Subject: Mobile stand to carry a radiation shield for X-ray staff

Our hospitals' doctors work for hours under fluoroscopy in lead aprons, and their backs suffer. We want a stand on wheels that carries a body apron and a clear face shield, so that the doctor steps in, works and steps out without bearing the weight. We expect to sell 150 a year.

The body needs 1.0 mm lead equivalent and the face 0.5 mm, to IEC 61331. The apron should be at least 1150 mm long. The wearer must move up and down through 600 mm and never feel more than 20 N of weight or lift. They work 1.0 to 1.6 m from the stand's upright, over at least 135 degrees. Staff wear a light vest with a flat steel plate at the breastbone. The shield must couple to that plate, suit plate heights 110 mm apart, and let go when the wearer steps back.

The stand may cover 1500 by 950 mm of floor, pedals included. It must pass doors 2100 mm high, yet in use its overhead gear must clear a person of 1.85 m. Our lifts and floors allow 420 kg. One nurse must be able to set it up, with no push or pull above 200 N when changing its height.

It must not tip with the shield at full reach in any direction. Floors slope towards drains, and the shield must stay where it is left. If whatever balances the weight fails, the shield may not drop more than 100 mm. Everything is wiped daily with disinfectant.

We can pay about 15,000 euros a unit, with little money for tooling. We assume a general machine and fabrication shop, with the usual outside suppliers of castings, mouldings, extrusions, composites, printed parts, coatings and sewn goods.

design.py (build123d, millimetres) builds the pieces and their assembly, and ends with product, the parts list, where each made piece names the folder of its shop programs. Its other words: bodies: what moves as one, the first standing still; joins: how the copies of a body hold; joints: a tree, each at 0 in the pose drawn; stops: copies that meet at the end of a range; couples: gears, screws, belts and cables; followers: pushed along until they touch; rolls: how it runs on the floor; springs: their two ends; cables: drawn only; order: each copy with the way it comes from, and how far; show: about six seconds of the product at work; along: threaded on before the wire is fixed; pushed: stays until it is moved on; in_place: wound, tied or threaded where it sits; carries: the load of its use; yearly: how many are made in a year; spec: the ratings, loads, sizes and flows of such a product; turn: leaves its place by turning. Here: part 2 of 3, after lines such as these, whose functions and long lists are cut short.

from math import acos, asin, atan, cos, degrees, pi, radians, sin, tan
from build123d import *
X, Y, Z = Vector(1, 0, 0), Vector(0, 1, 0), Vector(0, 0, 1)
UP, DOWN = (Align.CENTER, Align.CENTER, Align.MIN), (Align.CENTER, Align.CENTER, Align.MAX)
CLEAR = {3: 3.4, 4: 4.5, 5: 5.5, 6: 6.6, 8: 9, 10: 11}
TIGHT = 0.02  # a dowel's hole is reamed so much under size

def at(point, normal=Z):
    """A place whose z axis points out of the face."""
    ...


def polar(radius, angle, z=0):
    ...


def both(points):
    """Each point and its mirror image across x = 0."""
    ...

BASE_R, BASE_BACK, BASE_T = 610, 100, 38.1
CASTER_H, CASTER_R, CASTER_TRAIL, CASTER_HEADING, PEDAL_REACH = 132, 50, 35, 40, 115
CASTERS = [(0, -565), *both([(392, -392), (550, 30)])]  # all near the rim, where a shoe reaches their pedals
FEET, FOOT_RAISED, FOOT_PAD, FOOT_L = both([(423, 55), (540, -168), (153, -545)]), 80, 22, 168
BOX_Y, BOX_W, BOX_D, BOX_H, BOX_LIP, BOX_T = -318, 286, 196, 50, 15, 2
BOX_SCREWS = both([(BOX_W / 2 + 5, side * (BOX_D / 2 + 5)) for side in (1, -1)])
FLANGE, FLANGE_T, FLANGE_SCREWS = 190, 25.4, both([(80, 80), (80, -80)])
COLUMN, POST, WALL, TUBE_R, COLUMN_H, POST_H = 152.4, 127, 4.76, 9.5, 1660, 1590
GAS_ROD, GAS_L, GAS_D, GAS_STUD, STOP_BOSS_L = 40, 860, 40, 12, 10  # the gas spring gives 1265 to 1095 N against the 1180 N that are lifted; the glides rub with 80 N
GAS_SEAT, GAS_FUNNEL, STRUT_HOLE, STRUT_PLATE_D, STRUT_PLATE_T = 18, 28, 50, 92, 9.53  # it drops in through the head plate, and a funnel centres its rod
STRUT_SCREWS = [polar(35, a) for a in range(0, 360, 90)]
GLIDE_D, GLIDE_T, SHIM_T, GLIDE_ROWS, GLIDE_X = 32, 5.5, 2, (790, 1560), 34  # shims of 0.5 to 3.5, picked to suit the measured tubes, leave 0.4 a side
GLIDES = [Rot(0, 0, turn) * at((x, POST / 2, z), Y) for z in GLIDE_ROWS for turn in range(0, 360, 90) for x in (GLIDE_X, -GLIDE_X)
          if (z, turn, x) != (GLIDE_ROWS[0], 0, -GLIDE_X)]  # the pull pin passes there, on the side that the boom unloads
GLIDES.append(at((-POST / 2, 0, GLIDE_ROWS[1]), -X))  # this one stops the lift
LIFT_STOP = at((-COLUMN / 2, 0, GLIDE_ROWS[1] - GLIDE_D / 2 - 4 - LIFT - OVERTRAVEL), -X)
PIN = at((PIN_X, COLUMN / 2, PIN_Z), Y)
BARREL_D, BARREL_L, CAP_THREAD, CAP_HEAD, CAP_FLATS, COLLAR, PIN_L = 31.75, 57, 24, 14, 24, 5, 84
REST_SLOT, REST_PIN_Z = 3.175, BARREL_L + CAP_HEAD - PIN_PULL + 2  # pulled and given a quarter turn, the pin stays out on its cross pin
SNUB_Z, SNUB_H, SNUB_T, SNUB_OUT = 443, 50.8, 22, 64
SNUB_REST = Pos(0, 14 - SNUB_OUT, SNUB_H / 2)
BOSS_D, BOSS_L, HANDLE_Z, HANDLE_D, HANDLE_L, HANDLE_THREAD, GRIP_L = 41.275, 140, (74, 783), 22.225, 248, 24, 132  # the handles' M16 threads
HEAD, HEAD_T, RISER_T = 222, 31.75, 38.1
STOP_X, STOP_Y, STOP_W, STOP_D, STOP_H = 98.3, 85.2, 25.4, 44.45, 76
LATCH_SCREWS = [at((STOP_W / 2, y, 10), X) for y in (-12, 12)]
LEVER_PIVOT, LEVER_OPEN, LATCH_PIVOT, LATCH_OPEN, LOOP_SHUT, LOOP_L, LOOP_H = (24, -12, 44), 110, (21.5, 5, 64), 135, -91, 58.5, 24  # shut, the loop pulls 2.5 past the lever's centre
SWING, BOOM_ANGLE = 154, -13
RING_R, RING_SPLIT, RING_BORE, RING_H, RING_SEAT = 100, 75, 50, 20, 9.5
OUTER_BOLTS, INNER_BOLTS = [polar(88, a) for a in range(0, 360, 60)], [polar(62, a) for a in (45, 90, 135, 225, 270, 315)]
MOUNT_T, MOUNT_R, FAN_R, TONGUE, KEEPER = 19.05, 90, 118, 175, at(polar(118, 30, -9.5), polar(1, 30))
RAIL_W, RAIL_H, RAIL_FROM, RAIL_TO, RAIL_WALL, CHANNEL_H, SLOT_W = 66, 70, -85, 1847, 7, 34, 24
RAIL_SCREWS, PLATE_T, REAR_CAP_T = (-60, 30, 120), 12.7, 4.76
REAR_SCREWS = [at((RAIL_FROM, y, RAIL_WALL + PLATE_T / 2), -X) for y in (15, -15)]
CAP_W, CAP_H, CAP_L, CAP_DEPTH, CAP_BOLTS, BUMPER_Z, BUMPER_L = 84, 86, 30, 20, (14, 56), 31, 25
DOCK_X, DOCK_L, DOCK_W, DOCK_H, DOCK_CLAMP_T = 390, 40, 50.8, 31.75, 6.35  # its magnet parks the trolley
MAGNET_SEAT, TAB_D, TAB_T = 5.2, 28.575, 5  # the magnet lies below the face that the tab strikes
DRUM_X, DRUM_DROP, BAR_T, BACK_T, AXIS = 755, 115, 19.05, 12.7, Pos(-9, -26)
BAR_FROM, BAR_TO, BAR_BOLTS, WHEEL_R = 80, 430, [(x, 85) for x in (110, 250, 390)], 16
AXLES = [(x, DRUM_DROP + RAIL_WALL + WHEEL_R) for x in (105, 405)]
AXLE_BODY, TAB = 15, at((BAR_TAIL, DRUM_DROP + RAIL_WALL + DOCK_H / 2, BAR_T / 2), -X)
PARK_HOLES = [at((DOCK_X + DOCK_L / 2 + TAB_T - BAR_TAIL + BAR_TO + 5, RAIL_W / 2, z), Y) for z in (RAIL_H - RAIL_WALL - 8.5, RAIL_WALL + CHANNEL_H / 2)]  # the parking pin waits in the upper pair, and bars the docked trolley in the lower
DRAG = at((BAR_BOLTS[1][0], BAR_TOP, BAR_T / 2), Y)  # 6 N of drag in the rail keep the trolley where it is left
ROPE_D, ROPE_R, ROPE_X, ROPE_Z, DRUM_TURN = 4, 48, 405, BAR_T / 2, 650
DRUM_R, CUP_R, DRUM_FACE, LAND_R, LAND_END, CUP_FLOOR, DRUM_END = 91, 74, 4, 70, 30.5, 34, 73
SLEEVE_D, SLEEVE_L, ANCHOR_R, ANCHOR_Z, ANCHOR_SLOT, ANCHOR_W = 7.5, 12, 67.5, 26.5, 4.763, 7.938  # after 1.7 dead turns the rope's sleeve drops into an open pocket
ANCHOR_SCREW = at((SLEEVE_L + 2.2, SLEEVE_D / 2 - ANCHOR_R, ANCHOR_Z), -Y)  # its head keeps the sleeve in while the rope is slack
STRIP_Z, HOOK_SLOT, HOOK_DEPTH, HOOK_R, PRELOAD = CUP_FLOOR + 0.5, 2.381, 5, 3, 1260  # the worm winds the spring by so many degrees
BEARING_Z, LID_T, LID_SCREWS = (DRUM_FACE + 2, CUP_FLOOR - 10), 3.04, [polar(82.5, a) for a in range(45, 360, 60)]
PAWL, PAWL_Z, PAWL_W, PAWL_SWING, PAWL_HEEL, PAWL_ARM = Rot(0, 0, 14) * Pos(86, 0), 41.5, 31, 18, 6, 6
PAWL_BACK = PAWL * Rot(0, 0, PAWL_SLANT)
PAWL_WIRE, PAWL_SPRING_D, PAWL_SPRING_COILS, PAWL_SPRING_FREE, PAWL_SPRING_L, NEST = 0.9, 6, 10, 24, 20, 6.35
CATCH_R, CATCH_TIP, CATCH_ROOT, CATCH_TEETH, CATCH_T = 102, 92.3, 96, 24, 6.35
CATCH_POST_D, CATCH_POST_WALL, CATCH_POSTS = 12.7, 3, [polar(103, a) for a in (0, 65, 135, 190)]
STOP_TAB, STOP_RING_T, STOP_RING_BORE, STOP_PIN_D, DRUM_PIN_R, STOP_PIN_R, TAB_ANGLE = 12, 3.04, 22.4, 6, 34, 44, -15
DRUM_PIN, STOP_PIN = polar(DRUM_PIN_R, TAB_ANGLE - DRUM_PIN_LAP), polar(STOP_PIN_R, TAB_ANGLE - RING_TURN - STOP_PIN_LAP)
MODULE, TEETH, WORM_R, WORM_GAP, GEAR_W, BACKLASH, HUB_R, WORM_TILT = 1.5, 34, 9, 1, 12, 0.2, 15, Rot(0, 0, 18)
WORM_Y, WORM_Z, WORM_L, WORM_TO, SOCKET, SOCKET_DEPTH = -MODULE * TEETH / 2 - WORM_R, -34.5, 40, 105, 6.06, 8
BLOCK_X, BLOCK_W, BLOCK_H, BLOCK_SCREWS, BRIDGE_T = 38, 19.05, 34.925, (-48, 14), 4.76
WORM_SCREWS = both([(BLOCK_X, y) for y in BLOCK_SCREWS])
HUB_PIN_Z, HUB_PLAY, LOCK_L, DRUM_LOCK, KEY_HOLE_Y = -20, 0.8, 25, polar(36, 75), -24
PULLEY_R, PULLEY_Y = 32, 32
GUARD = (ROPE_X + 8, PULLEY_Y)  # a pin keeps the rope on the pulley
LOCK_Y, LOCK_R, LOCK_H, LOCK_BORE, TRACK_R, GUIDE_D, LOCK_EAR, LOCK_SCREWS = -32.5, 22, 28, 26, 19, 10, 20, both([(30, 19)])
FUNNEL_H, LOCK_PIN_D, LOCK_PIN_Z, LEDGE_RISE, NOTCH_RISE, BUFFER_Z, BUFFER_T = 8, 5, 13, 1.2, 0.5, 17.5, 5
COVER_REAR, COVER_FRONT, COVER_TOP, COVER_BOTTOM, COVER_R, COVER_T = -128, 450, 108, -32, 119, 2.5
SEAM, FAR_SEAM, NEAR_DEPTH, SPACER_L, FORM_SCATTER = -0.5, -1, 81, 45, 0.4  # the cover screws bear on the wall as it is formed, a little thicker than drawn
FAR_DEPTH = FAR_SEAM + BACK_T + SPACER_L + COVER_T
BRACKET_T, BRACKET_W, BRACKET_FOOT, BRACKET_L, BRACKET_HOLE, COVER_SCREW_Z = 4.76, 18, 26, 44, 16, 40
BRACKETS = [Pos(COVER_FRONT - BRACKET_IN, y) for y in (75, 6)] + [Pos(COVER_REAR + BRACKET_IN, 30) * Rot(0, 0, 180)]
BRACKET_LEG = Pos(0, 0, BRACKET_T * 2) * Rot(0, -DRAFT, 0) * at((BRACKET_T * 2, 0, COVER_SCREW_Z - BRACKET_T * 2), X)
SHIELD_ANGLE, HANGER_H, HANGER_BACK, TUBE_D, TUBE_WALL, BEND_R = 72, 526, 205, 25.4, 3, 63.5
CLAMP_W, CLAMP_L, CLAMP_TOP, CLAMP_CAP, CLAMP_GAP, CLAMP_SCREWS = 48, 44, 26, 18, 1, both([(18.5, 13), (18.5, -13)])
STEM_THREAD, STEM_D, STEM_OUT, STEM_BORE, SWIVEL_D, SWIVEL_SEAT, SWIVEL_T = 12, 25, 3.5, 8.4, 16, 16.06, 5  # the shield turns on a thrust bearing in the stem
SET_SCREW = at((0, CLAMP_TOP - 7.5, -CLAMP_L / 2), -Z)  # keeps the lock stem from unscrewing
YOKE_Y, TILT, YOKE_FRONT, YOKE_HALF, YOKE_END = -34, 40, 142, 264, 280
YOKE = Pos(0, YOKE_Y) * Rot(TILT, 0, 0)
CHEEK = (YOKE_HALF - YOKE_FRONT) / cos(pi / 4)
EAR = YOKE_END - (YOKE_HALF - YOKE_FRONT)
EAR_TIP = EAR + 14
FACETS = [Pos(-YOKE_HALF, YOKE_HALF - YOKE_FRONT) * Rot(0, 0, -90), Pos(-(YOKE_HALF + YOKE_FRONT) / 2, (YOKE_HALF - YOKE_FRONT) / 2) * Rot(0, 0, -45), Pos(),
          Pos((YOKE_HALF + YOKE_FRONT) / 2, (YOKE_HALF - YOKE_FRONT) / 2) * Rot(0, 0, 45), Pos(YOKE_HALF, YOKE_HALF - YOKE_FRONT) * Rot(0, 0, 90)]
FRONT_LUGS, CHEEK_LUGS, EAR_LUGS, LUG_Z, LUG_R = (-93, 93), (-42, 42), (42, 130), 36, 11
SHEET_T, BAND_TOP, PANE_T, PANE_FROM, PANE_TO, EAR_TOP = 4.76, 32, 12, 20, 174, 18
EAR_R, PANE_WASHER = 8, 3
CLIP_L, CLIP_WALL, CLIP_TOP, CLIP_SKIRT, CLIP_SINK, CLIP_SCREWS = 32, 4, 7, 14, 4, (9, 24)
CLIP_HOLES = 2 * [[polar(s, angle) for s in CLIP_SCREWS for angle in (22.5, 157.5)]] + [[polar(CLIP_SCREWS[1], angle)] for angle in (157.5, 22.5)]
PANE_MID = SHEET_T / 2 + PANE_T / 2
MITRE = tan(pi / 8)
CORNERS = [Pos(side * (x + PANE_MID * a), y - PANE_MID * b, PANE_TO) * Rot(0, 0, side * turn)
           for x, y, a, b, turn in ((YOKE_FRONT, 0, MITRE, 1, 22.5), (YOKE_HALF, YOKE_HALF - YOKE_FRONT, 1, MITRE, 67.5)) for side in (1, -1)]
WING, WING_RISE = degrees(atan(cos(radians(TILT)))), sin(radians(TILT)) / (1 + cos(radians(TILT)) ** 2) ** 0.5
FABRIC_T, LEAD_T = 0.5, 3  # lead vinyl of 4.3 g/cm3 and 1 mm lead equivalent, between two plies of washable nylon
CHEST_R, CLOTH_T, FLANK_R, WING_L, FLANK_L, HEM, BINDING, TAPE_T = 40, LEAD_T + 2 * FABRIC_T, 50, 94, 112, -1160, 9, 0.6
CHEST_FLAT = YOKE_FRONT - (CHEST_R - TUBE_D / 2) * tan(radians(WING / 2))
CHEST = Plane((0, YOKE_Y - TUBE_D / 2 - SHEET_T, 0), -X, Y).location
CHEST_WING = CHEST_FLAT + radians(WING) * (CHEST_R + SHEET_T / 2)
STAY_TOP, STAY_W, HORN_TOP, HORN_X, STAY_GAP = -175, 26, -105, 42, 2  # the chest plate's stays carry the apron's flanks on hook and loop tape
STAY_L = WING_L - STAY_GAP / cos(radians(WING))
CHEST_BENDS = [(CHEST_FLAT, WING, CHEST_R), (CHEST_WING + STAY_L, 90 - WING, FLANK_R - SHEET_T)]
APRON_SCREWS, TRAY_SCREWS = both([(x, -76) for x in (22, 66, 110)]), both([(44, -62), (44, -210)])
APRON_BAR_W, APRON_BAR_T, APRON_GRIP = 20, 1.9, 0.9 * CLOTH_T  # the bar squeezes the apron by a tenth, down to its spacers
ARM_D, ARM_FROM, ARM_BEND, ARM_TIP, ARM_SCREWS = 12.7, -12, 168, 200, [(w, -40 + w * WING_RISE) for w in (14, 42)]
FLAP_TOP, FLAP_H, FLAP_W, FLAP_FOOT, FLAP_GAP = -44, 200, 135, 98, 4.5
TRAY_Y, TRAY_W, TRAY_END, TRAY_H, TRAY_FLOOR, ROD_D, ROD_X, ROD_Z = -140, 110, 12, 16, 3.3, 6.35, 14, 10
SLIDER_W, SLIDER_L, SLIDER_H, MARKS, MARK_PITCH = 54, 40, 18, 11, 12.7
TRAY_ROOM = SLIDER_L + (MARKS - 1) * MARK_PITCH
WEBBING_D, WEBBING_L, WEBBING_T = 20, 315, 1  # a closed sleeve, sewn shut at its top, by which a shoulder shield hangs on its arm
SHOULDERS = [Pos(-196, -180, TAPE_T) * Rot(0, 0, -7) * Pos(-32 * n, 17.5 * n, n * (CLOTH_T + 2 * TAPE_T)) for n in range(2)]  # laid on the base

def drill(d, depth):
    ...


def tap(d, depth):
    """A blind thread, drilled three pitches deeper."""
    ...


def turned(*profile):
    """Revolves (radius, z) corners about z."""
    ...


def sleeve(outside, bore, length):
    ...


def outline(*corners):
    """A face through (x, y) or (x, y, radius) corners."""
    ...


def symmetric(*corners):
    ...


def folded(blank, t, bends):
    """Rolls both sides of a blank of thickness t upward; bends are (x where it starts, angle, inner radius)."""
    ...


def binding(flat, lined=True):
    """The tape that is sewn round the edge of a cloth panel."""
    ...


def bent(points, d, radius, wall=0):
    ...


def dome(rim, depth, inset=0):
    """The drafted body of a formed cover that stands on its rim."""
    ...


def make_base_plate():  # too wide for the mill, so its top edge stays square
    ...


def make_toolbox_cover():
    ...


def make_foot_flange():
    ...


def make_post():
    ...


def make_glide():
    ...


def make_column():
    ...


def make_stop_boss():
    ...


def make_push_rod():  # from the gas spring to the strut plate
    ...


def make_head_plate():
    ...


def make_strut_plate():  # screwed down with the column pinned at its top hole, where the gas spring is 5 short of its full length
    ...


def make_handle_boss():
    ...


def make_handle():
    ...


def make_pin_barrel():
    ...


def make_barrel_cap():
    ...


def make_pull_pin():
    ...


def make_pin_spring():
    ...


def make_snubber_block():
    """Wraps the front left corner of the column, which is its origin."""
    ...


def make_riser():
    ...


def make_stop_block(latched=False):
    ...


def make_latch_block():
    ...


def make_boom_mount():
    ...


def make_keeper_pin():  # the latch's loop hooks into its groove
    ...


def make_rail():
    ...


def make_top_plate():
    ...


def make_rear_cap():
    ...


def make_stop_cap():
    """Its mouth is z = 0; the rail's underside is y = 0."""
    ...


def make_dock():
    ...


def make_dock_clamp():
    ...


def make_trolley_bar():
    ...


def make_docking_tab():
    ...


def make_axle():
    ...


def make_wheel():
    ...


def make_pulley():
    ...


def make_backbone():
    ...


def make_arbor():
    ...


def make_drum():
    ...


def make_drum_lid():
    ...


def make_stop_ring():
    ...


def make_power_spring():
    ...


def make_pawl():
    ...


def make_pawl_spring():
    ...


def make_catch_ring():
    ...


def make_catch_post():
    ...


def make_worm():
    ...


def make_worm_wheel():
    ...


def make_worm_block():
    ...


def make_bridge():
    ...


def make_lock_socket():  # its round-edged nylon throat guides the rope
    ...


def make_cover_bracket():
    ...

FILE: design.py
def cover_rim(side):
    """The outline of the cover at its seam; side -1 gives the mirror image."""
    x, y, belly = COVER_REAR + COVER_R, -16, COVER_REAR + 2 * COVER_R
    corners = [(COVER_REAR, y), (COVER_REAR, 56, 18), (71, COVER_TOP, 30), (COVER_FRONT, COVER_TOP, 16), (COVER_FRONT, COVER_BOTTOM, 16), (347, COVER_BOTTOM, 16), (319, 9, 30), (belly, 9, 22), (belly, y)]
    with BuildSketch() as rim:
        with Locations((x, side * y)):
            Circle(COVER_R)
        split(bisect_by=Plane((x, side * y), z_dir=-side * Y))
        add(outline(*[(u, side * v, *radius) for u, v, *radius in corners]))
    return rim.face()


NOTCHES = {"stem": (ROPE_X, COVER_BOTTOM, 2 * LOCK_R + 2, ROPE_Z + LOCK_R + 1 - SEAM), "bar": ((BAR_FROM + BAR_TO) / 2, COVER_TOP, BAR_TO - BAR_FROM + 3, BAR_T + 1.5 - SEAM)}
FAR_NOTCHES = {"stem": (ROPE_X, -COVER_BOTTOM, 2 * LOCK_R + 2, FAR_SEAM - ROPE_Z + LOCK_R + 1)}


def cut_notches(notches):
    for x, y, width, depth in notches.values():
        with Locations((x, y)):
            Box(width, 14, depth, align=UP, mode=Mode.SUBTRACT)


def make_near_cover():
    with BuildPart() as cover:
        add(dome(cover_rim(1), NEAR_DEPTH))
        add(dome(cover_rim(1), NEAR_DEPTH, COVER_T), mode=Mode.SUBTRACT)
        cut_notches(NOTCHES)
        with Locations(*[Pos(0, 0, -SEAM) * place * BRACKET_LEG * Pos(0, 0, COVER_T + 1) for place in BRACKETS]):
            drill(CLEAR[4], COVER_T + 2)
    return cover.part


def make_far_cover():
    """Drawn rim down, so its y runs against the balancer's."""
    with BuildPart() as cover:
        add(dome(cover_rim(-1), FAR_DEPTH))
        add(dome(cover_rim(-1), FAR_DEPTH, COVER_T), mode=Mode.SUBTRACT)
        cut_notches(FAR_NOTCHES)
        with Locations(*[((place * Pos(-BRACKET_HOLE, 0)).position.X, -place.position.Y, FAR_DEPTH) for place in BRACKETS]):
            drill(CLEAR[5], COVER_T)
        with Locations((AXIS.position + DRUM_LOCK).rotate(Axis.X, 180) + Z * FAR_DEPTH):
            drill(12, COVER_T)
        with Locations(at((COVER_REAR + 2 * COVER_R, -KEY_HOLE_Y, FAR_SEAM - WORM_Z), X)):
            drill(25, 16)
    return cover.part


# Shield
def lock_stem_blank():
    top, r, seat = STEM_OUT + BUFFER_Z, STEM_D / 2, SWIVEL_SEAT / 2
    return turned((seat, -STEM_THREAD), (10, -STEM_THREAD), (11, 1 - STEM_THREAD), (11, -3.15), (9.9, -3.15), (9.9, 0), (r, 0), (r, top - 1), (r - 1, top), (7, top), (7, top + 2),
                  (STEM_BORE / 2, top + 2), (STEM_BORE / 2, SWIVEL_T), (seat, SWIVEL_T))


def make_lock_stem():
    with BuildPart() as stem:
        add(lock_stem_blank())
        with Locations(at((STEM_D / 2, 0, STEM_OUT + LOCK_PIN_Z), X)):
            drill(LOCK_PIN_D - TIGHT, STEM_D)
    return stem.part


def clamp_half(height):
    """Half of the connector, standing on its end; the tube's axis is z."""
    with BuildSketch() as section:
        add(symmetric((CLAMP_W / 2, CLAMP_GAP / 2), (CLAMP_W / 2, height, 4)))
        Circle(TUBE_D / 2, mode=Mode.SUBTRACT)
    extrude(section.sketch, CLAMP_L / 2, both=True)


def make_connector():
    with BuildPart() as block:
        clamp_half(CLAMP_TOP)
        with Locations(at((0, CLAMP_TOP, 0), Y)):
            drill(22, CLAMP_TOP)
        with Locations(*[at((x, CLAMP_GAP / 2, z), -Y) for x, z in CLAMP_SCREWS]):
            tap(5, 14)
        with Locations(SET_SCREW):
            drill(5, CLAMP_L / 2)
    return block.part


def make_connector_cap():
    with BuildPart() as cap:
        clamp_half(CLAMP_CAP)
        with Locations(*[at((x, CLAMP_CAP, z), Y) for x, z in CLAMP_SCREWS]):
            drill(CLEAR[5], CLAMP_CAP)
            drill(9, 5.5)
    return cap.part


def hanger_path():
    yoke = [(YOKE * Pos(x, y)).position for x, y in ((YOKE_HALF, YOKE_HALF - YOKE_FRONT), (YOKE_FRONT, 0), (-YOKE_FRONT, 0), (-YOKE_HALF, YOKE_HALF - YOKE_FRONT), (-YOKE_HALF, YOKE_END))]
    return [Vector(0, -CLAMP_L / 2 - 25, HANGER_H), Vector(0, 66, HANGER_H), Vector(YOKE_HALF, HANGER_BACK, HANGER_H), Vector(YOKE_HALF, HANGER_BACK, (HANGER_BACK - YOKE_Y) * tan(radians(TILT))), *yoke]


def make_hanger():
    return bent(hanger_path(), TUBE_D, BEND_R, TUBE_WALL)


BAND_TRIM = 2 * BEND_R * MITRE - BEND_R * pi / 4
BAND_BENDS = [(x - BEND_R * MITRE, 45, BEND_R - SHEET_T / 2) for x in (YOKE_FRONT, YOKE_FRONT + CHEEK - BAND_TRIM)]


def pane_band_flat():
    cheek, ear = YOKE_FRONT + CHEEK / 2 - BAND_TRIM, YOKE_FRONT + CHEEK - 2 * BAND_TRIM
    with BuildSketch() as flat:
        add(symmetric((ear + EAR - 8, TUBE_D / 2), (ear + EAR - 8, BAND_TOP)))
        with Locations(*both([(x, LUG_Z) for x in (FRONT_LUGS[1], *[cheek + s for s in CHEEK_LUGS], *[ear + s for s in EAR_LUGS])])):
            Circle(LUG_R)
            Circle(2.5, mode=Mode.SUBTRACT)
    return flat.face()


def make_pane_band():
    return folded(Solid.extrude(pane_band_flat(), Z * SHEET_T), SHEET_T, BAND_BENDS)

def chest_plate_flat():
    w, r = CHEST_WING, STAY_W / 2
    horn, foot = w + STAY_L + radians(90 - WING) * (FLANK_R - SHEET_T / 2) + HORN_X, STAY_TOP - STAY_W
    stay = [(TRAY_W / 2, STAY_TOP, 8), (horn - r, STAY_TOP, 8), (horn - r, HORN_TOP, r - 1), (horn + r, HORN_TOP, r - 1), (horn + r, foot, 20), (TRAY_W / 2, foot, 8)]
    with BuildSketch() as flat:
        add(symmetric((w + 3, 3), (w + 54, 5 + 54 * WING_RISE, 4), (w + 54, -24, 4), (w + 10, -48), (126, -48), (126, -88, 6), (TRAY_W / 2, -88, 6), *stay, (TRAY_W / 2, -235, 6)))
        with Locations(*APRON_SCREWS, *TRAY_SCREWS, *both([(w + s, y) for s, y in ARM_SCREWS])):
            Circle(2.5, mode=Mode.SUBTRACT)
    return flat.face()


def make_chest_plate():
    return hung(chest_plate_flat(), SHEET_T, CHEST_BENDS)


def on_wing(side, along, height, out):
    """A place on the chest plate's wing, facing outward."""
    turn = Pos(side * CHEST_FLAT, YOKE_Y - TUBE_D / 2 + CHEST_R) * Rot(0, 0, side * WING)
    return turn * at((side * along, -CHEST_R - SHEET_T - out, height), -Y)


def arm_path(side):
    along, height = ARM_SCREWS[0]
    start, bend = [on_wing(side, s, height + (s - along) * WING_RISE, CLOTH_T + 1 + ARM_D / 2).position for s in (ARM_FROM, ARM_BEND)]
    return [start, bend, bend + Vector(0, cos(radians(TILT)), sin(radians(TILT))) * ARM_TIP]


def shoulder_arm(side):
    with BuildPart() as arm:
        add(bent(arm_path(side), ARM_D, BEND_R))
        chamfer(arm.faces().filter_by(GeomType.PLANE).edges(), 1.5)
        with Locations(*[on_wing(side, s, y, CLOTH_T + 1 + ARM_D) for s, y in ARM_SCREWS]):
            drill(CLEAR[5], ARM_D)
    return arm.part


def make_left_arm():
    return shoulder_arm(1)


def make_right_arm():
    return shoulder_arm(-1)


def pane(left, right, lugs, clips):
    """Lead acrylic, mitred to its neighbours at x = left and right, which are taken on the yoke's centre line."""
    inner, outer = SHEET_T / 2, SHEET_T / 2 + PANE_T
    with BuildPart() as glass:
        with BuildSketch(Plane.XY.offset(PANE_FROM)):
            Polygon((left - outer * MITRE, -outer), (right + outer * MITRE, -outer), (right + inner * MITRE, -inner), (left - inner * MITRE, -inner), align=None)
        extrude(amount=PANE_TO - PANE_FROM)
        with Locations(*[at((x, -outer, LUG_Z), -Y) for x in lugs]):
            drill(6, PANE_T)
        for x in clips:
            with Locations((x, -PANE_MID, PANE_TO)):
                tap(4, 11)
    return glass.part


def make_front_pane():
    return pane(-YOKE_FRONT, YOKE_FRONT, FRONT_LUGS, [side * (YOKE_FRONT + PANE_MID * MITRE - s) for s in CLIP_SCREWS for side in (1, -1)])


def make_cheek_pane():
    return pane(-CHEEK / 2, CHEEK / 2, CHEEK_LUGS, [side * (CHEEK / 2 + PANE_MID * MITRE - s) for s in CLIP_SCREWS for side in (1, -1)])


def ear_pane(side):
    with BuildPart() as glass:
        add(pane(*sorted((0, side * 2 * EAR)), [side * s for s in EAR_LUGS], []))
        with BuildSketch(Plane.XZ):
            add(outline((side * EAR_TOP, PANE_TO), (side * EAR_TIP, PANE_FROM), (side * 3 * EAR, PANE_FROM), (side * 3 * EAR, PANE_TO)))
        extrude(amount=2 * PANE_T, dir=-Y, mode=Mode.SUBTRACT)
        fillet(glass.edges().sort_by_distance((side * 2 * EAR, -PANE_MID, PANE_FROM)).filter_by(Axis.Y)[0], EAR_R)
    return glass.part


def make_left_ear_pane():
    return ear_pane(1)


def make_right_ear_pane():
    return ear_pane(-1)


def chevron(width, legs, over=0):
    corners = [polar(length + over, 90 - side * 67.5) + polar(edge * width / 2, 90 + side * 22.5) for side, length in zip((1, -1), legs) for edge in (-side, side)]
    mitre = Y * width / 2 / cos(pi / 8)
    return outline(*[(p.X, p.Y) for p in (-mitre, *corners[:2], mitre, *corners[2:])])


def clip(screws, legs=(CLIP_L, CLIP_L)):
    """Sits over the mitre of two panes."""
    with BuildPart() as body:
        extrude(Pos(0, 0, -CLIP_SKIRT) * chevron(PANE_T + 2 * CLIP_WALL, legs), CLIP_SKIRT + CLIP_TOP)
        fillet(body.edges().filter_by(Axis.Z), 3)
        extrude(chevron(PANE_T + 0.8, legs, 1), -CLIP_SKIRT, mode=Mode.SUBTRACT)
        with Locations((0, 0, CLIP_TOP)), Locations(*screws):
            drill(CLEAR[4], CLIP_TOP)
            drill(7.6, CLIP_SINK)
    return body.part


def make_front_clip():
    return clip(CLIP_HOLES[0])


def make_left_clip():
    return clip(CLIP_HOLES[2], (EAR_TOP, CLIP_L))


def make_right_clip():
    return clip(CLIP_HOLES[3], (CLIP_L, EAR_TOP))


def apron_ply(depth=0, t=CLOTH_T):
    """Blank and bends of the ply that lies so deep under the apron's inner face."""
    w = CHEST_FLAT + radians(WING) * (CHEST_R + SHEET_T + depth + t / 2)
    f = w + WING_L + radians(90 - WING) * (FLANK_R + depth + t / 2)
    with BuildSketch() as flat:
        add(symmetric((w + 6, -7), (w + 57, 20), (w + 57, -28), (w + 11, -55, 20), (w + 11, -163, 48), (f + 20, -163, 4), (f + 13, -104), (f + 46, -78, 14), (f + FLANK_L, -234, 150), (f + FLANK_L, HEM, 25)))
        with Locations(*APRON_SCREWS, *both([(w + s, y) for s, y in ARM_SCREWS])):  # the spacers pass through
            Circle(5.25, mode=Mode.SUBTRACT)
    return flat.face(), t, [(CHEST_FLAT, WING, CHEST_R + SHEET_T + depth), (w + WING_L, 90 - WING, FLANK_R + depth)]


def hung(flat, t, bends):
    return folded(Solid.extrude(flat, Z * t), t, bends)


def make_apron():
    return hung(*apron_ply(FABRIC_T + LEAD_T, FABRIC_T))


def make_apron_lining():
    return hung(*apron_ply(0, FABRIC_T))


def make_apron_bar():
    with BuildPart() as bar:
        with BuildSketch(), Locations((0, APRON_SCREWS[0][1])):
            RectangleRounded(2 * max(APRON_SCREWS)[0] + APRON_BAR_W, APRON_BAR_W, 6)
        extrude(amount=-APRON_BAR_T)
        with Locations(*APRON_SCREWS):
            drill(CLEAR[5], APRON_BAR_T)
    return bar.part


def screw_cover_flat():
    return symmetric((FLAP_W, FLAP_TOP, 18), (FLAP_FOOT, FLAP_TOP - FLAP_H, 18))


def make_screw_cover():
    with BuildPart() as flap:
        extrude(screw_cover_flat(), FABRIC_T)
    return flap.part


def shoulder_shield_flat():
    return outline((0, 175, 20), (-25, 222, 20), (-285, 155, 40), (-328, 5, 15), (0, -175, 12))


def make_shoulder_shield():
    with BuildPart() as ply:
        extrude(shoulder_shield_flat(), FABRIC_T)
    return ply.part


def make_tray():
    with BuildPart() as tray:
        with BuildSketch():
            RectangleRounded(TRAY_W, TRAY_ROOM + 2 * TRAY_END, 6)
        extrude(amount=TRAY_FLOOR)
        with Locations(*[(0, side * (TRAY_ROOM + TRAY_END) / 2) for side in (1, -1)]):
            Box(SLIDER_W, TRAY_END, TRAY_H, align=UP)
        with Locations(*[at((x, TRAY_ROOM / 2 + TRAY_END, ROD_Z), Y) for x in (ROD_X, -ROD_X)]):
            drill(ROD_D + 0.3, TRAY_ROOM + 2 * TRAY_END - 3)
        with Locations((0, -TRAY_Y, TRAY_FLOOR)), Locations(*TRAY_SCREWS):
            drill(CLEAR[5], TRAY_FLOOR)
        with Locations((-SLIDER_W / 2 - 6, 0, TRAY_FLOOR)), GridLocations(0, MARK_PITCH, 1, MARKS):
            Box(10, 1, 0.6, align=DOWN, mode=Mode.SUBTRACT)
    return tray.part


def make_rod():
    with BuildPart() as rod:
        Cylinder(ROD_D / 2, TRAY_ROOM + 2 * TRAY_END - 3, align=DOWN)
    return rod.part


def make_slider():
    top = TRAY_FLOOR + 0.5 + SLIDER_H
    with BuildPart() as slider:
        with BuildSketch(Plane.XY.offset(top)):
            RectangleRounded(SLIDER_W, SLIDER_L, 5)
        extrude(amount=-SLIDER_H)
        with Locations(*[at((x, SLIDER_L / 2, ROD_Z), Y) for x in (ROD_X, -ROD_X)]):
            drill(ROD_D + 0.6, SLIDER_L)
        with Locations((0, 0, top)):
            drill(31.5, 5)
        with Locations(at((SLIDER_W / 2, 0, ROD_Z), X)):
            drill(4.5, SLIDER_W / 2 - ROD_X)
            drill(5, 7)
    return slider.part


# Bought parts
def screw(kind, d, length):
    """ISO 4762 cap, ISO 7380 button or ISO 10642 countersunk screw."""
    r = d / 2
    cap, button = {3: 2.75, 4: 3.5, 5: 4.25, 6: 5, 8: 6.5, 10: 8}[d], {3: 2.85, 4: 3.8, 5: 4.75, 6: 5.25, 8: 7, 10: 8.75}[d]
    head = {"ISO4762": [(r, 0), (cap, 0), (cap, 0.9 * d), (cap - 0.1 * d, d)],
            "ISO7380": [(r, 0), (button, 0), (button, 0.08 * d), (0.85 * button, 0.3 * d), (0.45 * button, 0.55 * d)],
            "ISO10642": [(r, -0.62 * d), (1.12 * d, 0)]}[kind]
    with BuildPart() as body:
        add(turned((0, -length), (r - 0.5, -length), (r, 0.5 - length), *head, (0, head[-1][1])))
        with BuildSketch(Plane.XY.offset(head[-1][1])):
            RegularPolygon(0.4 * d if kind == "ISO4762" else 0.31 * d, 6, major_radius=False)
        extrude(amount=-0.4 * d, mode=Mode.SUBTRACT)
    return body.part


def hexagon(flats, bore, length):
    with BuildPart() as body:
        with BuildSketch():
            RegularPolygon(flats / 2, 6, major_radius=False)
            Circle(bore / 2, mode=Mode.SUBTRACT)
        extrude(amount=length)
    return body.part


def dowel(d, length):
    return turned((0, 0), (0.4 * d, 0), (d / 2, 0.1 * d), (d / 2, length - 0.1 * d), (0.4 * d, length), (0, length))


def bearing_rings(bore, outside, width):
    middle = bore + 0.32 * (outside - bore)
    return sleeve(middle, bore, width), sleeve(outside, middle + 0.6, width)


def make_caster_stem():
    return turned((0, -12), (26, -12), (26, 0), (6, 0), (6, 19), (0, 19))


def make_caster_fork():
    axle = CASTER_R - CASTER_H
    with BuildPart() as fork:
        with BuildSketch(Plane.XZ):
            add(outline((-27, -12), (30, -12), (CASTER_TRAIL + 16, axle - 14, 13), (CASTER_TRAIL - 16, axle - 14, 13), (-27, -26)))
        extrude(amount=20, both=True)
        with Locations((0, 0, -16)):
            Box(200, 34, CASTER_H, align=DOWN, mode=Mode.SUBTRACT)
        with Locations((CASTER_TRAIL, 0, axle)):
            Cylinder(6, 48, rotation=(90, 0, 0))
        with Locations((PEDAL_REACH, 0, -16)):  # brake pedal
            Box(PEDAL_REACH - 24, 30, 4, align=(Align.MAX, Align.CENTER, Align.MIN))
    return fork.part


def make_caster_wheel():
    half = [(6.05, 16.5), (14, 16.5), (14, 9), (38, 9), (38, 15), (CASTER_R - 4, 15), (CASTER_R, 9)]
    return turned(*[(r, -z) for r, z in half], *reversed(half))


def make_foot():
    with BuildPart() as foot:
        add(turned((0, 0), (38, 0), (38, 7), (33, 13), (12, FOOT_PAD), (8, FOOT_PAD), (8, FOOT_L - 1), (7, FOOT_L), (0, FOOT_L)))
        with BuildSketch(Plane.XY.offset(FOOT_L)):
            RegularPolygon(4, 6, major_radius=False)
        extrude(amount=-8, mode=Mode.SUBTRACT)
    return foot.part


def make_grip():
    bore = 0.97 * HANDLE_D / 2  # stretched over the bar
    return turned((bore, -GRIP_L), (19, -GRIP_L), (19, 6 - GRIP_L), (15.5, 12 - GRIP_L), (17.5, -GRIP_L / 2), (17, -2), (13, 4), (0, 4), (0, 0), (bore, 0))


def make_knob():
    return turned((4, 0), (7, 0), (7, 8), (12.5, 12), (12.5, 18), (8, 22), (0, 22), (0, 12), (4, 12))


def make_snubber():
    """Its brass tip is the origin."""
    with BuildPart() as knob:
        add(turned((0, 0), (4.5, 0), (4.5, 2), (6, 2), (6, 45), (13, 45), (13, 65), (31.5, 69), (31.5, 83), (0, 85)))
        with Locations((0, 0, 75)), PolarLocations(35, 7):
            Cylinder(9, 24, mode=Mode.SUBTRACT)
    return knob.part


def make_gas_cylinder():
    top = GAS_ROD + GAS_L
    return turned((7.05, GAS_ROD), (GAS_D / 2, GAS_ROD), (GAS_D / 2, top), (5, top), (5, top + GAS_STUD), (0, top + GAS_STUD), (0, top - 20), (7.05, top - 20))


def make_gas_rod():
    return turned((0, -GAS_SEAT), (5, -GAS_SEAT), (5, GAS_STUD - GAS_SEAT), (7, GAS_STUD - GAS_SEAT), (7, GAS_L), (0, GAS_L))


def make_outer_ring():
    with BuildPart() as ring:
        add(sleeve(2 * RING_R, 2 * RING_SPLIT + 0.2, RING_H - 2))
        with Locations((0, 0, RING_H - 2)), Locations(*OUTER_BOLTS):
            drill(CLEAR[8], RING_H)
            drill(14, RING_H - 2 - RING_SEAT)
    return ring.part


def make_inner_ring():
    with BuildPart() as ring:
        add(Pos(0, 0, 2 - RING_H) * sleeve(2 * RING_SPLIT, 2 * RING_BORE, RING_H - 2))
        with Locations(*INNER_BOLTS):
            drill(8, RING_H)
    return ring.part


def make_latch():
    x, y, z = LEVER_PIVOT
    with BuildPart() as latch:
        with Locations((STOP_W / 2, 0, 2)):
            Box(3, 36, STOP_H - 2, align=(Align.MIN, Align.CENTER, Align.MIN))
        with Locations((x - 3, y, z - 8)):
            Box(14, 10, 3)
        with Locations(LEVER_PIVOT):
            Cylinder(2, 13)
        with Locations(*[place * Pos(0, 0, 3) for place in LATCH_SCREWS]):
            drill(CLEAR[5], 3)
    return latch.part


def make_latch_lever():
    (x, y, z), base = LEVER_PIVOT, STOP_W / 2 + 3
    with BuildPart() as lever:
        extrude(Pos(0, 0, z - 6) * outline((x - 5, y - 5, 4.5), (x + 5, y - 5, 4.5), (x + 5, 24, 3), (base, 24), (base, 4)), 12)
        with Locations((x, y, z + 6)):
            drill(4.1, 12)
        with Locations(LATCH_PIVOT):
            Cylinder(2, LOOP_H + 5)
    return lever.part


def make_latch_loop():
    h = LOOP_H / 2
    with BuildPart() as loop:
        add(bent([Vector(3, 0, h), Vector(LOOP_L, 0, h), Vector(LOOP_L, 0, -h), Vector(3, 0, -h)], 3, 3))
        add(Pos(0, 0, -h - 1.8) * sleeve(9, 4.1, LOOP_H + 3.6))
    return loop.part


def make_shoulder_sleeve():
    r, seam = WEBBING_D / 2, CLOTH_T + TAPE_T
    with BuildPart() as webbing:
        with BuildSketch(Plane.XZ.offset(-165)):
            with Locations((r + TAPE_T, r - TAPE_T)):
                Circle(r)
            add(outline((-BINDING, seam), (r, seam), (r, seam + 2 * WEBBING_T), (-BINDING, seam + 2 * WEBBING_T)))
        extrude(amount=WEBBING_L)
        with Locations(at((r + TAPE_T, 165 - WEBBING_L, r - TAPE_T), -Y)):
            drill(WEBBING_D - 2 * WEBBING_T, WEBBING_L - 5)
    return webbing.part


def make_rope_sleeve():
    r = SLEEVE_D / 2
    return turned((ROPE_D / 2, 0.1), (r - 1.5, 0.1), (r, 1.6), (r, SLEEVE_L), (ROPE_D / 2, SLEEVE_L))


def make_plug():
    ribs = TUBE_D / 2 - TUBE_WALL + 0.4
    return turned((0, -12), (ribs - 1, -12), (ribs, -10), (ribs, 0), (TUBE_D / 2, 0), (TUBE_D / 2 - 1, 3), (0, 3))


def make_e_clip():
    with BuildPart() as ring:
        add(sleeve(12, 6, 0.7))
        with Locations((6, 0)):
            Box(10, 5.2, 2, mode=Mode.SUBTRACT)
    return ring.part


# Places in the product
BASE = Pos(0, 0, CASTER_H + BASE_T)
FOOT = BASE * Pos(0, 0, FLANGE_T)
TOP = FOOT * Pos(0, 0, COLUMN_H + HEAD_T)
RING = TOP * Pos(0, 0, RISER_T)
BOOM = RING * Pos(0, 0, RING_H + MOUNT_T) * Rot(0, 0, BOOM_ANGLE)
CAP = BOOM * Plane((RAIL_TO - CAP_DEPTH, 0, 0), -Y, -X).location
BAL = BOOM * Pos(DRUM_X, BAR_T / 2, -DRUM_DROP) * Rot(90, 0, 0)
DRUM = BAL * AXIS
LID, GEAR = DRUM * Pos(0, 0, DRUM_END + LID_T), DRUM * WORM_TILT
LOCK = BAL * Pos(ROPE_X, LOCK_Y, ROPE_Z) * Rot(-90, 0, 0)
STEM = LOCK * Pos(0, 0, -STEM_OUT)
SHIELD = STEM * Pos(0, 0, -CLAMP_TOP - HANGER_H) * Rot(0, 0, SHIELD_ANGLE - BOOM_ANGLE)
CLAMP = SHIELD * Pos(0, 0, HANGER_H) * Rot(90, 0, 0)
VISOR, APRON = SHIELD * YOKE, SHIELD * CHEST * Pos(0, 0, -CLOTH_T)
FLAP, TRAY = APRON * Pos(0, 0, -FLAP_GAP - CLOTH_T), SHIELD * CHEST * Pos(0, TRAY_Y, SHEET_T)
LATCH = TOP * Pos(STOP_X, STOP_Y)
SNUBBER = FOOT * at((-POST / 2, 0, SNUB_Z), -X)
WORM = GEAR * Pos(0, WORM_Y, WORM_Z) * Rot(0, 90, 0) * Rot(0, 0, -90)
PULLEY = BAL * Pos(ROPE_X - PULLEY_R, PULLEY_Y, ROPE_Z - 3.5)
PAWL_AT, THUMB = DRUM * PAWL * Pos(0, 0, PAWL_Z), TRAY * at((ROD_X + ROD_D / 2, 0, ROD_Z), X)
PAWL_SEAT = DRUM * PAWL_BACK * at((PAWL_ARM, PAWL_HEEL, DRUM_END - NEST / 2), Y)
LOCK_SEATS = [LOCK * at((x, ROPE_Z - LOCK_EAR, z), -Y) for x, z in LOCK_SCREWS]
LOCK_PINS = [STEM * at((side * (TRACK_R - 0.5), 0, STEM_OUT + LOCK_PIN_Z), side * X) for side in (1, -1)]
CASTER_AT = [Pos(x, y, CASTER_H) * Rot(0, 0, CASTER_HEADING) for x, y in CASTERS]

CASTER_HUBS = [place * Pos(CASTER_TRAIL, 0, CASTER_R - CASTER_H) * Rot(-90, 0, 0) for place in CASTER_AT]
HANDLES = [FOOT * at((side * BOSS_L / 2, (COLUMN + BOSS_D) / 2, z), side * X) for z in HANDLE_Z for side in (1, -1)]
WHEELS = [BAL * Plane((x, y, BAR_T / 2 + side * AXLE_BODY), -Y, side * Z).location for x, y in AXLES for side in (1, -1)]
LUGS = [VISOR * facet * at((x, -SHEET_T / 2 - PANE_T, LUG_Z), -Y) for facet, lugs in zip(FACETS, ([-s for s in EAR_LUGS], CHEEK_LUGS, FRONT_LUGS, CHEEK_LUGS, EAR_LUGS)) for x in lugs]
CLIP_SEATS = [VISOR * corner * Pos(hole + Z * (CLIP_TOP - CLIP_SINK)) for corner, holes in zip(CORNERS, CLIP_HOLES) for hole in holes]
ARM_SEATS = [SHIELD * on_wing(side, s, y, CLOTH_T) for side in (1, -1) for s, y in ARM_SCREWS]
APRON_SEATS = [SHIELD * CHEST * at((x, y, 0), -Z) for x, y in APRON_SCREWS]
FLANKS = [SHIELD * Pos(side * FLANK_R, HORN_X) * Pos(on_wing(side, WING_L, STAY_TOP + 20, -FLANK_R).position) * at((0, 0, 0), -side * X) for side in (1, -1)]
PLIES = (0, FABRIC_T + LEAD_T)
TUBE_ENDS = [SHIELD * at(hanger_path()[0], -Y), VISOR * at((-YOKE_HALF, YOKE_END, 0), Y)]


def each(shape, places, lift=0):
    return [place * Pos(0, 0, lift) * shape for place in places]


def on(frame, points, z=0):
    return [frame * Pos(Vector(point) + Z * z) for point in points]


def under(frame, points, z):
    return [frame * at(Vector(point) + Z * z, -Z) for point in points]


if __name__ == "__main__":
    small_inner, small_outer = bearing_rings(8, 22, 7)
    drum_inner, drum_outer = bearing_rings(17, 35, 10)
    apron_flat, _, apron_bends = apron_ply()
    assembly = Compound(children=[
        BASE * make_base_plate(),  # Base plate-1
        *each(make_caster_stem(), CASTER_AT),  # Caster stem
        *each(make_caster_fork(), CASTER_AT),  # Caster fork
        *each(make_caster_wheel(), CASTER_HUBS),  # Caster wheel
        *each(make_foot(), on(Pos(), FEET, FOOT_RAISED)),  # Levelling foot
        BASE * Pos(0, BOX_Y) * make_toolbox_cover(),  # Toolbox cover-1
        *each(screw("ISO7380", 5, 10), on(BASE * Pos(0, BOX_Y), BOX_SCREWS, BOX_T)),  # Toolbox screw
        *each(make_shoulder_shield(), [BASE * place * Pos(0, 0, z) for place in SHOULDERS for z in PLIES]),  # Shoulder shield
        *each(extrude(shoulder_shield_flat(), LEAD_T), [BASE * place for place in SHOULDERS], FABRIC_T),  # Shoulder lead
        *each(binding(shoulder_shield_flat()), [BASE * place for place in SHOULDERS]),  # Shoulder binding
        *each(make_shoulder_sleeve(), [BASE * place for place in SHOULDERS]),  # Shoulder sleeve
        FOOT * make_foot_flange(),  # Foot flange-1
        *each(screw("ISO4762", 10, 35), on(FOOT, FLANGE_SCREWS, -10.4)),  # Flange screw
        FOOT * make_post(),  # Post-1
        *each(sleeve(GLIDE_D - 2, 12.5, SHIM_T), [FOOT * place for place in GLIDES]),  # Glide shim
        *each(make_glide(), [FOOT * place for place in GLIDES], SHIM_T),  # Glide
        FOOT * make_gas_cylinder(),  # Gas cylinder-1
        FOOT * make_gas_rod(),  # Gas rod-1
        TOP * make_push_rod(),  # Push rod-1
        TOP * Pos(0, 0, STRUT_PLATE_T) * make_strut_plate(),  # Strut plate-1
        TOP * Pos(0, 0, STRUT_PLATE_T) * screw("ISO4762", 10, 20),  # Push rod screw-1
        *each(screw("ISO4762", 8, 25), on(TOP, STRUT_SCREWS, STRUT_PLATE_T)),  # Strut screw
        FOOT * make_column(),  # Column-1
        TOP * make_head_plate(),  # Head plate-1
        FOOT * LIFT_STOP * make_stop_boss(),  # Stop boss-1
        FOOT * LIFT_STOP * Pos(0, 0, STOP_BOSS_L) * screw("ISO4762", 8, 20),  # Lift stop-1
        *each(make_handle_boss(), HANDLES[::2], -BOSS_L / 2),  # Handle boss
        *each(make_handle(), HANDLES),  # Handle
        *each(make_grip(), HANDLES, HANDLE_L),  # Grip
        FOOT * PIN * make_pin_barrel(),  # Pin barrel-1
        FOOT * PIN * make_pull_pin(),  # Pull pin-1
        FOOT * PIN * Pos(0, 0, COLLAR) * make_pin_spring(),  # Pin spring-1
        FOOT * PIN * Pos(0, 0, BARREL_L) * make_barrel_cap(),  # Barrel cap-1
        FOOT * PIN * at((0, -8, REST_PIN_Z), Y) * dowel(3, 16),  # Rest pin-1
        FOOT * PIN * Pos(0, 0, PIN_L - 12) * make_knob(),  # Knob-1
        FOOT * Pos(-COLUMN / 2, -COLUMN / 2, SNUB_Z) * make_snubber_block(),  # Snubber block-1
        FOOT * Pos(-COLUMN / 2, -COLUMN / 2, SNUB_Z) * SNUB_REST * screw("ISO7380", 10, 16),  # Snubber block screw-1
        SNUBBER * make_snubber(),  # Snubber handle-1
        FOOT * at((0, COLUMN / 2, 560), Y) * Box(60, 100, 1, align=UP),  # Warning sign-1
        RING * make_riser(),  # Riser-1
        TOP * Pos(-STOP_X, STOP_Y) * make_stop_block(),  # Stop block-1
        LATCH * make_latch_block(),  # Latch block-1
        LATCH * make_latch(),  # Latch-1
        LATCH * make_latch_lever(),  # Latch lever-1
        LATCH * Pos(LATCH_PIVOT) * Rot(0, 0, LOOP_SHUT + LATCH_OPEN) * make_latch_loop(),  # Latch loop-1
        *each(screw("ISO7380", 5, 12), [LATCH * place for place in LATCH_SCREWS], 3),  # Latch screw
        RING * make_outer_ring(),  # Turntable outer ring-1
        BOOM * Pos(0, 0, -MOUNT_T) * make_inner_ring(),  # Turntable inner ring-1
        *each(screw("ISO4762", 8, 65), on(RING, OUTER_BOLTS, RING_SEAT)),  # Turntable screw
        BOOM * make_boom_mount(),  # Boom mount-1
        *each(screw("ISO4762", 8, 25), on(BOOM, INNER_BOLTS, -8.05)),  # Mount screw
        BOOM * KEEPER * make_keeper_pin(),  # Keeper pin-1
        BOOM * make_rail(),  # Rail-1
        BOOM * make_top_plate(),  # Top plate-1
        *each(screw("ISO10642", 10, 40), under(BOOM, [(x, 0) for x in RAIL_SCREWS], -MOUNT_T)),  # Rail screw
        BOOM * make_rear_cap(),  # Rear cap-1
        *each(screw("ISO7380", 5, 12), [BOOM * place for place in REAR_SCREWS], REAR_CAP_T),  # Rear cap screw
        CAP * make_stop_cap(),  # Stop cap-1
        *each(screw("ISO7380", 8, 80), [CAP * at((CAP_W / 2 - 4, y, -CAP_DEPTH / 2), X) for y in CAP_BOLTS]),  # Cap bolt
        CAP * Pos(0, BUMPER_Z, -CAP_DEPTH) * turned((3, 0), (8, 0), (8, BUMPER_L), (0, BUMPER_L), (0, 8), (3, 8)),  # Bumper-1
        CAP * at((0, BUMPER_Z, 4 - CAP_L), -Z) * screw("ISO7380", 6, 12),  # Bumper screw-1
        BOOM * PARK_HOLES[0] * turned((0, -76), (3, -76), (3.95, -75), (3.95, -70.5), (4.8, -68.5), (4.8, -66.1), (3.95, -66.1), (3.95, 0), (8, 0), (8, 22), (0, 22)),  # Parking pin-1
        BOOM * Pos(DOCK_X, 0, RAIL_WALL) * make_dock(),  # Dock-1
        BOOM * at((DOCK_X + DOCK_L / 2 - MAGNET_SEAT, 0, RAIL_WALL + DOCK_H / 2), X) * Cylinder(12.5, 5, align=UP),  # Dock magnet-1
        BOOM * Pos(DOCK_X, 0) * make_dock_clamp(),  # Dock clamp-1
        BOOM * at((DOCK_X, 0, -DOCK_CLAMP_T), -Z) * screw("ISO10642", 6, 25),  # Dock screw-1
        BAL * make_trolley_bar(),  # Trolley bar-1
        BAL * TAB * Pos(0, 0, TAB_T) * make_docking_tab(),  # Docking tab-1
        BAL * TAB * Pos(0, 0, TAB_T) * screw("ISO10642", 5, 12),  # Tab screw-1
        BAL * DRAG * turned((0, -16), (3.5, -16), (4, -15.5), (4, 0), (2, 0), (2, 3), (1, 4), (0, 4)),  # Drag plunger-1
        *each(make_axle(), on(BAL, AXLES, BAR_T / 2)),  # Axle
        *each(small_inner, WHEELS),  # Wheel bearing inner
        *each(small_outer, WHEELS),  # Wheel bearing outer
        *each(make_wheel(), WHEELS),  # Wheel
        *each(make_e_clip(), WHEELS, 7.1),  # Axle clip
        BAL * make_backbone(),  # Backbone-1
        *each(screw("ISO4762", 8, 30), under(BAL, BAR_BOLTS, -BACK_T)),  # Backbone screw
        DRUM * make_arbor(),  # Arbor-1
        DRUM * sleeve(22, 17.1, BEARING_Z[0]),  # Arbor spacer-1
        *each(drum_inner, on(DRUM, [(0, 0, z) for z in BEARING_Z])),  # Drum bearing inner
        *each(drum_outer, on(DRUM, [(0, 0, z) for z in BEARING_Z])),  # Drum bearing outer
        DRUM * Pos(0, 0, BEARING_Z[0] + 10) * sleeve(22, 17.1, BEARING_Z[1] - BEARING_Z[0] - 10),  # Bearing spacer-1
        DRUM * make_drum(),  # Drum-1
        DRUM * Pos(0, 0, STRIP_Z) * make_power_spring(),  # Power spring-1
        DRUM * at((0, -ANCHOR_R, ANCHOR_Z), X) * make_rope_sleeve(),  # Rope sleeve-1
        DRUM * ANCHOR_SCREW * Pos(0, 0, SLEEVE_D) * screw("ISO7380", 4, 16),  # Anchor screw-1
        LID * make_drum_lid(),  # Drum lid-1
        *each(screw("ISO10642", 3, 10), on(LID, LID_SCREWS)),  # Lid screw
        PAWL_AT * Pos(0, 0, 0.2) * make_pawl(),  # Pawl-1
        DRUM * PAWL * Pos(0, 0, LAND_END + 0.5) * dowel(5, 45),  # Pawl pin-1
        PAWL_SEAT * make_pawl_spring(),  # Pawl spring-1
        *each(make_catch_post(), on(DRUM, CATCH_POSTS)),  # Catch post
        DRUM * Pos(0, 0, PAWL_Z + CATCH_T) * make_catch_ring(),  # Catch ring-1
        *each(screw("ISO4762", 6, 60), on(DRUM, CATCH_POSTS, PAWL_Z + CATCH_T)),  # Ring screw
        DRUM * Pos(0, 0, 0.5) * Rot(0, 0, TAB_ANGLE) * make_stop_ring(),  # Stop ring-1
        DRUM * Pos(DRUM_PIN + Z * 0.5) * dowel(STOP_PIN_D, 16),  # Drum pin-1
        DRUM * Pos(STOP_PIN - Z * 12.5) * dowel(STOP_PIN_D, 16),  # Stop pin-1
        DRUM * at(DRUM_LOCK - Z * LOCK_L, -Z) * screw("ISO4762", 8, LOCK_L),  # Locking screw-1
        GEAR * make_worm_wheel(),  # Worm wheel-1
        GEAR * at((0, -14, HUB_PIN_Z), Y) * dowel(5, 28),  # Hub pin-1
        WORM * make_worm(),  # Worm-1
        *each(make_worm_block(), on(GEAR, [(BLOCK_X, 0), (-BLOCK_X, 0)])),  # Worm block
        GEAR * Pos(0, 0, -BACK_T - BLOCK_H) * make_bridge(),  # Bridge-1
        *each(screw("ISO7380", 5, 50), under(GEAR, WORM_SCREWS, -BACK_T - BLOCK_H - BRIDGE_T)),  # Bridge screw
        PULLEY * make_pulley(),  # Pulley-1
        PULLEY * small_inner,  # Pulley bearing inner-1
        PULLEY * small_outer,  # Pulley bearing outer-1
        PULLEY * Pos(0, 0, -6) * sleeve(12, 8.2, 6),  # Pulley spacer-1
        PULLEY * Pos(0, 0, 7) * screw("ISO4762", 8, 25),  # Pulley screw-1
        BAL * Pos(*GUARD, -BACK_T) * dowel(6, 28),  # Rope guard-1
        LOCK * make_lock_socket(),  # Lock socket-1
        *each(screw("ISO4762", 5, 30), LOCK_SEATS),  # Lock socket screw
        *each(make_cover_bracket(), [BAL * place for place in BRACKETS]),  # Cover bracket
        *each(screw("ISO7380", 5, 25), [BAL * place * Pos(-BRACKET_HOLE, 0) for place in BRACKETS], BRACKET_T),  # Bracket screw

        *each(hexagon(8, 5, SPACER_L), [BAL * place * Pos(-BRACKET_HOLE, 0) for place in BRACKETS], -BACK_T - SPACER_L),  # Cover spacer
        BAL * Pos(0, 0, SEAM) * make_near_cover(),  # Near cover-1
        BAL * Pos(0, 0, FAR_SEAM) * Rot(180, 0, 0) * make_far_cover(),  # Far cover-1

        *each(screw("ISO7380", 4, 8), [BAL * place * BRACKET_LEG for place in BRACKETS], COVER_T + FORM_SCATTER),  # Near cover screw
        *each(screw("ISO7380", 5, 10), [BAL * place * at((-BRACKET_HOLE, 0, -BACK_T - SPACER_L), -Z) for place in BRACKETS], COVER_T + 0.1),  # Far cover screw
        STEM * turned((ROPE_D / 2, -3), (7.5, -3), (7.5, 0), (3.97, 0), (3.97, 13), (ROPE_D / 2, 13)),  # Rope terminal-1
        STEM * sleeve(SWIVEL_D - 0.2, 8, SWIVEL_T / 2),  # Swivel lower race-1
        STEM * Pos(0, 0, SWIVEL_T / 2) * sleeve(SWIVEL_D, 8.2, SWIVEL_T / 2),  # Swivel upper race-1
        STEM * make_lock_stem(),  # Lock stem-1
        *each(dowel(LOCK_PIN_D, 14), LOCK_PINS, -14),  # Lock pin
        LOCK * Pos(0, 0, BUFFER_Z) * sleeve(23, 13.5, BUFFER_T),  # Rubber stop-1
        CLAMP * make_connector(),  # Connector-1
        CLAMP * SET_SCREW * Pos(0, 0, -1) * turned((0, -10), (2, -10), (2.5, -9.5), (2.5, 0), (0, 0)),  # Stem set screw-1
        CLAMP * Rot(0, 0, 180) * make_connector_cap(),  # Connector cap-1
        *each(screw("ISO4762", 5, 25), [CLAMP * at((x, 5.5 - CLAMP_CAP, z), -Y) for x, z in CLAMP_SCREWS]),  # Connector screw
        SHIELD * make_hanger(),  # Hanger-1
        *each(make_plug(), TUBE_ENDS),  # Tube plug
        VISOR * Plane((0, -SHEET_T / 2, 0), -X, Y).location * make_pane_band(),  # Pane band-1
        SHIELD * CHEST * make_chest_plate(),  # Chest plate-1
        VISOR * make_front_pane(),  # Front pane-1
        *each(make_cheek_pane(), [VISOR * facet for facet in FACETS[1::2]]),  # Cheek pane
        VISOR * FACETS[4] * make_left_ear_pane(),  # Left ear pane-1
        VISOR * FACETS[0] * make_right_ear_pane(),  # Right ear pane-1
        *each(sleeve(10, 5.3, PANE_WASHER), LUGS),  # Pane washer
        *each(screw("ISO7380", 5, 20), LUGS, PANE_WASHER),  # Pane screw
        *each(make_front_clip(), [VISOR * corner for corner in CORNERS[:2]]),  # Front clip
        VISOR * CORNERS[2] * make_left_clip(),  # Left clip-1
        VISOR * CORNERS[3] * make_right_clip(),  # Right clip-1
        *each(screw("ISO4762", 4, 12), CLIP_SEATS),  # Clip screw
        APRON * make_apron(),  # Apron-1
        APRON * Pos(0, 0, FABRIC_T) * hung(*apron_ply(FABRIC_T, LEAD_T)),  # Apron lead-1
        APRON * Pos(0, 0, FABRIC_T + LEAD_T) * make_apron_lining(),  # Apron lining-1
        APRON * folded(binding(apron_flat, lined=False), CLOTH_T, apron_bends),  # Apron binding-1
        *each(Box(80, 20, STAY_GAP, align=UP), FLANKS),  # Flank tape
        *each(sleeve(10, 5.3, APRON_GRIP), APRON_SEATS),  # Apron spacer
        SHIELD * CHEST * Pos(0, 0, -APRON_GRIP) * make_apron_bar(),  # Apron bar-1
        *each(sleeve(10, 5.3, CLOTH_T + 1), ARM_SEATS, -CLOTH_T),  # Arm spacer
        *each(screw("ISO7380", 5, 10), APRON_SEATS, APRON_GRIP + APRON_BAR_T),  # Apron screw
        SHIELD * make_left_arm(),  # Left arm-1
        SHIELD * make_right_arm(),  # Right arm-1
        *each(screw("ISO7380", 5, 22), ARM_SEATS, 1 + ARM_D),  # Arm screw
        APRON * Pos(0, FLAP_TOP - 15.5) * Box(2 * FLAP_FOOT, 12, FLAP_GAP, align=DOWN),  # Hook and loop tape-1
        *each(make_screw_cover(), on(FLAP, [(0, 0, z) for z in PLIES])),  # Screw cover
        FLAP * Pos(0, 0, FABRIC_T) * extrude(screw_cover_flat(), LEAD_T),  # Screw cover lead-1
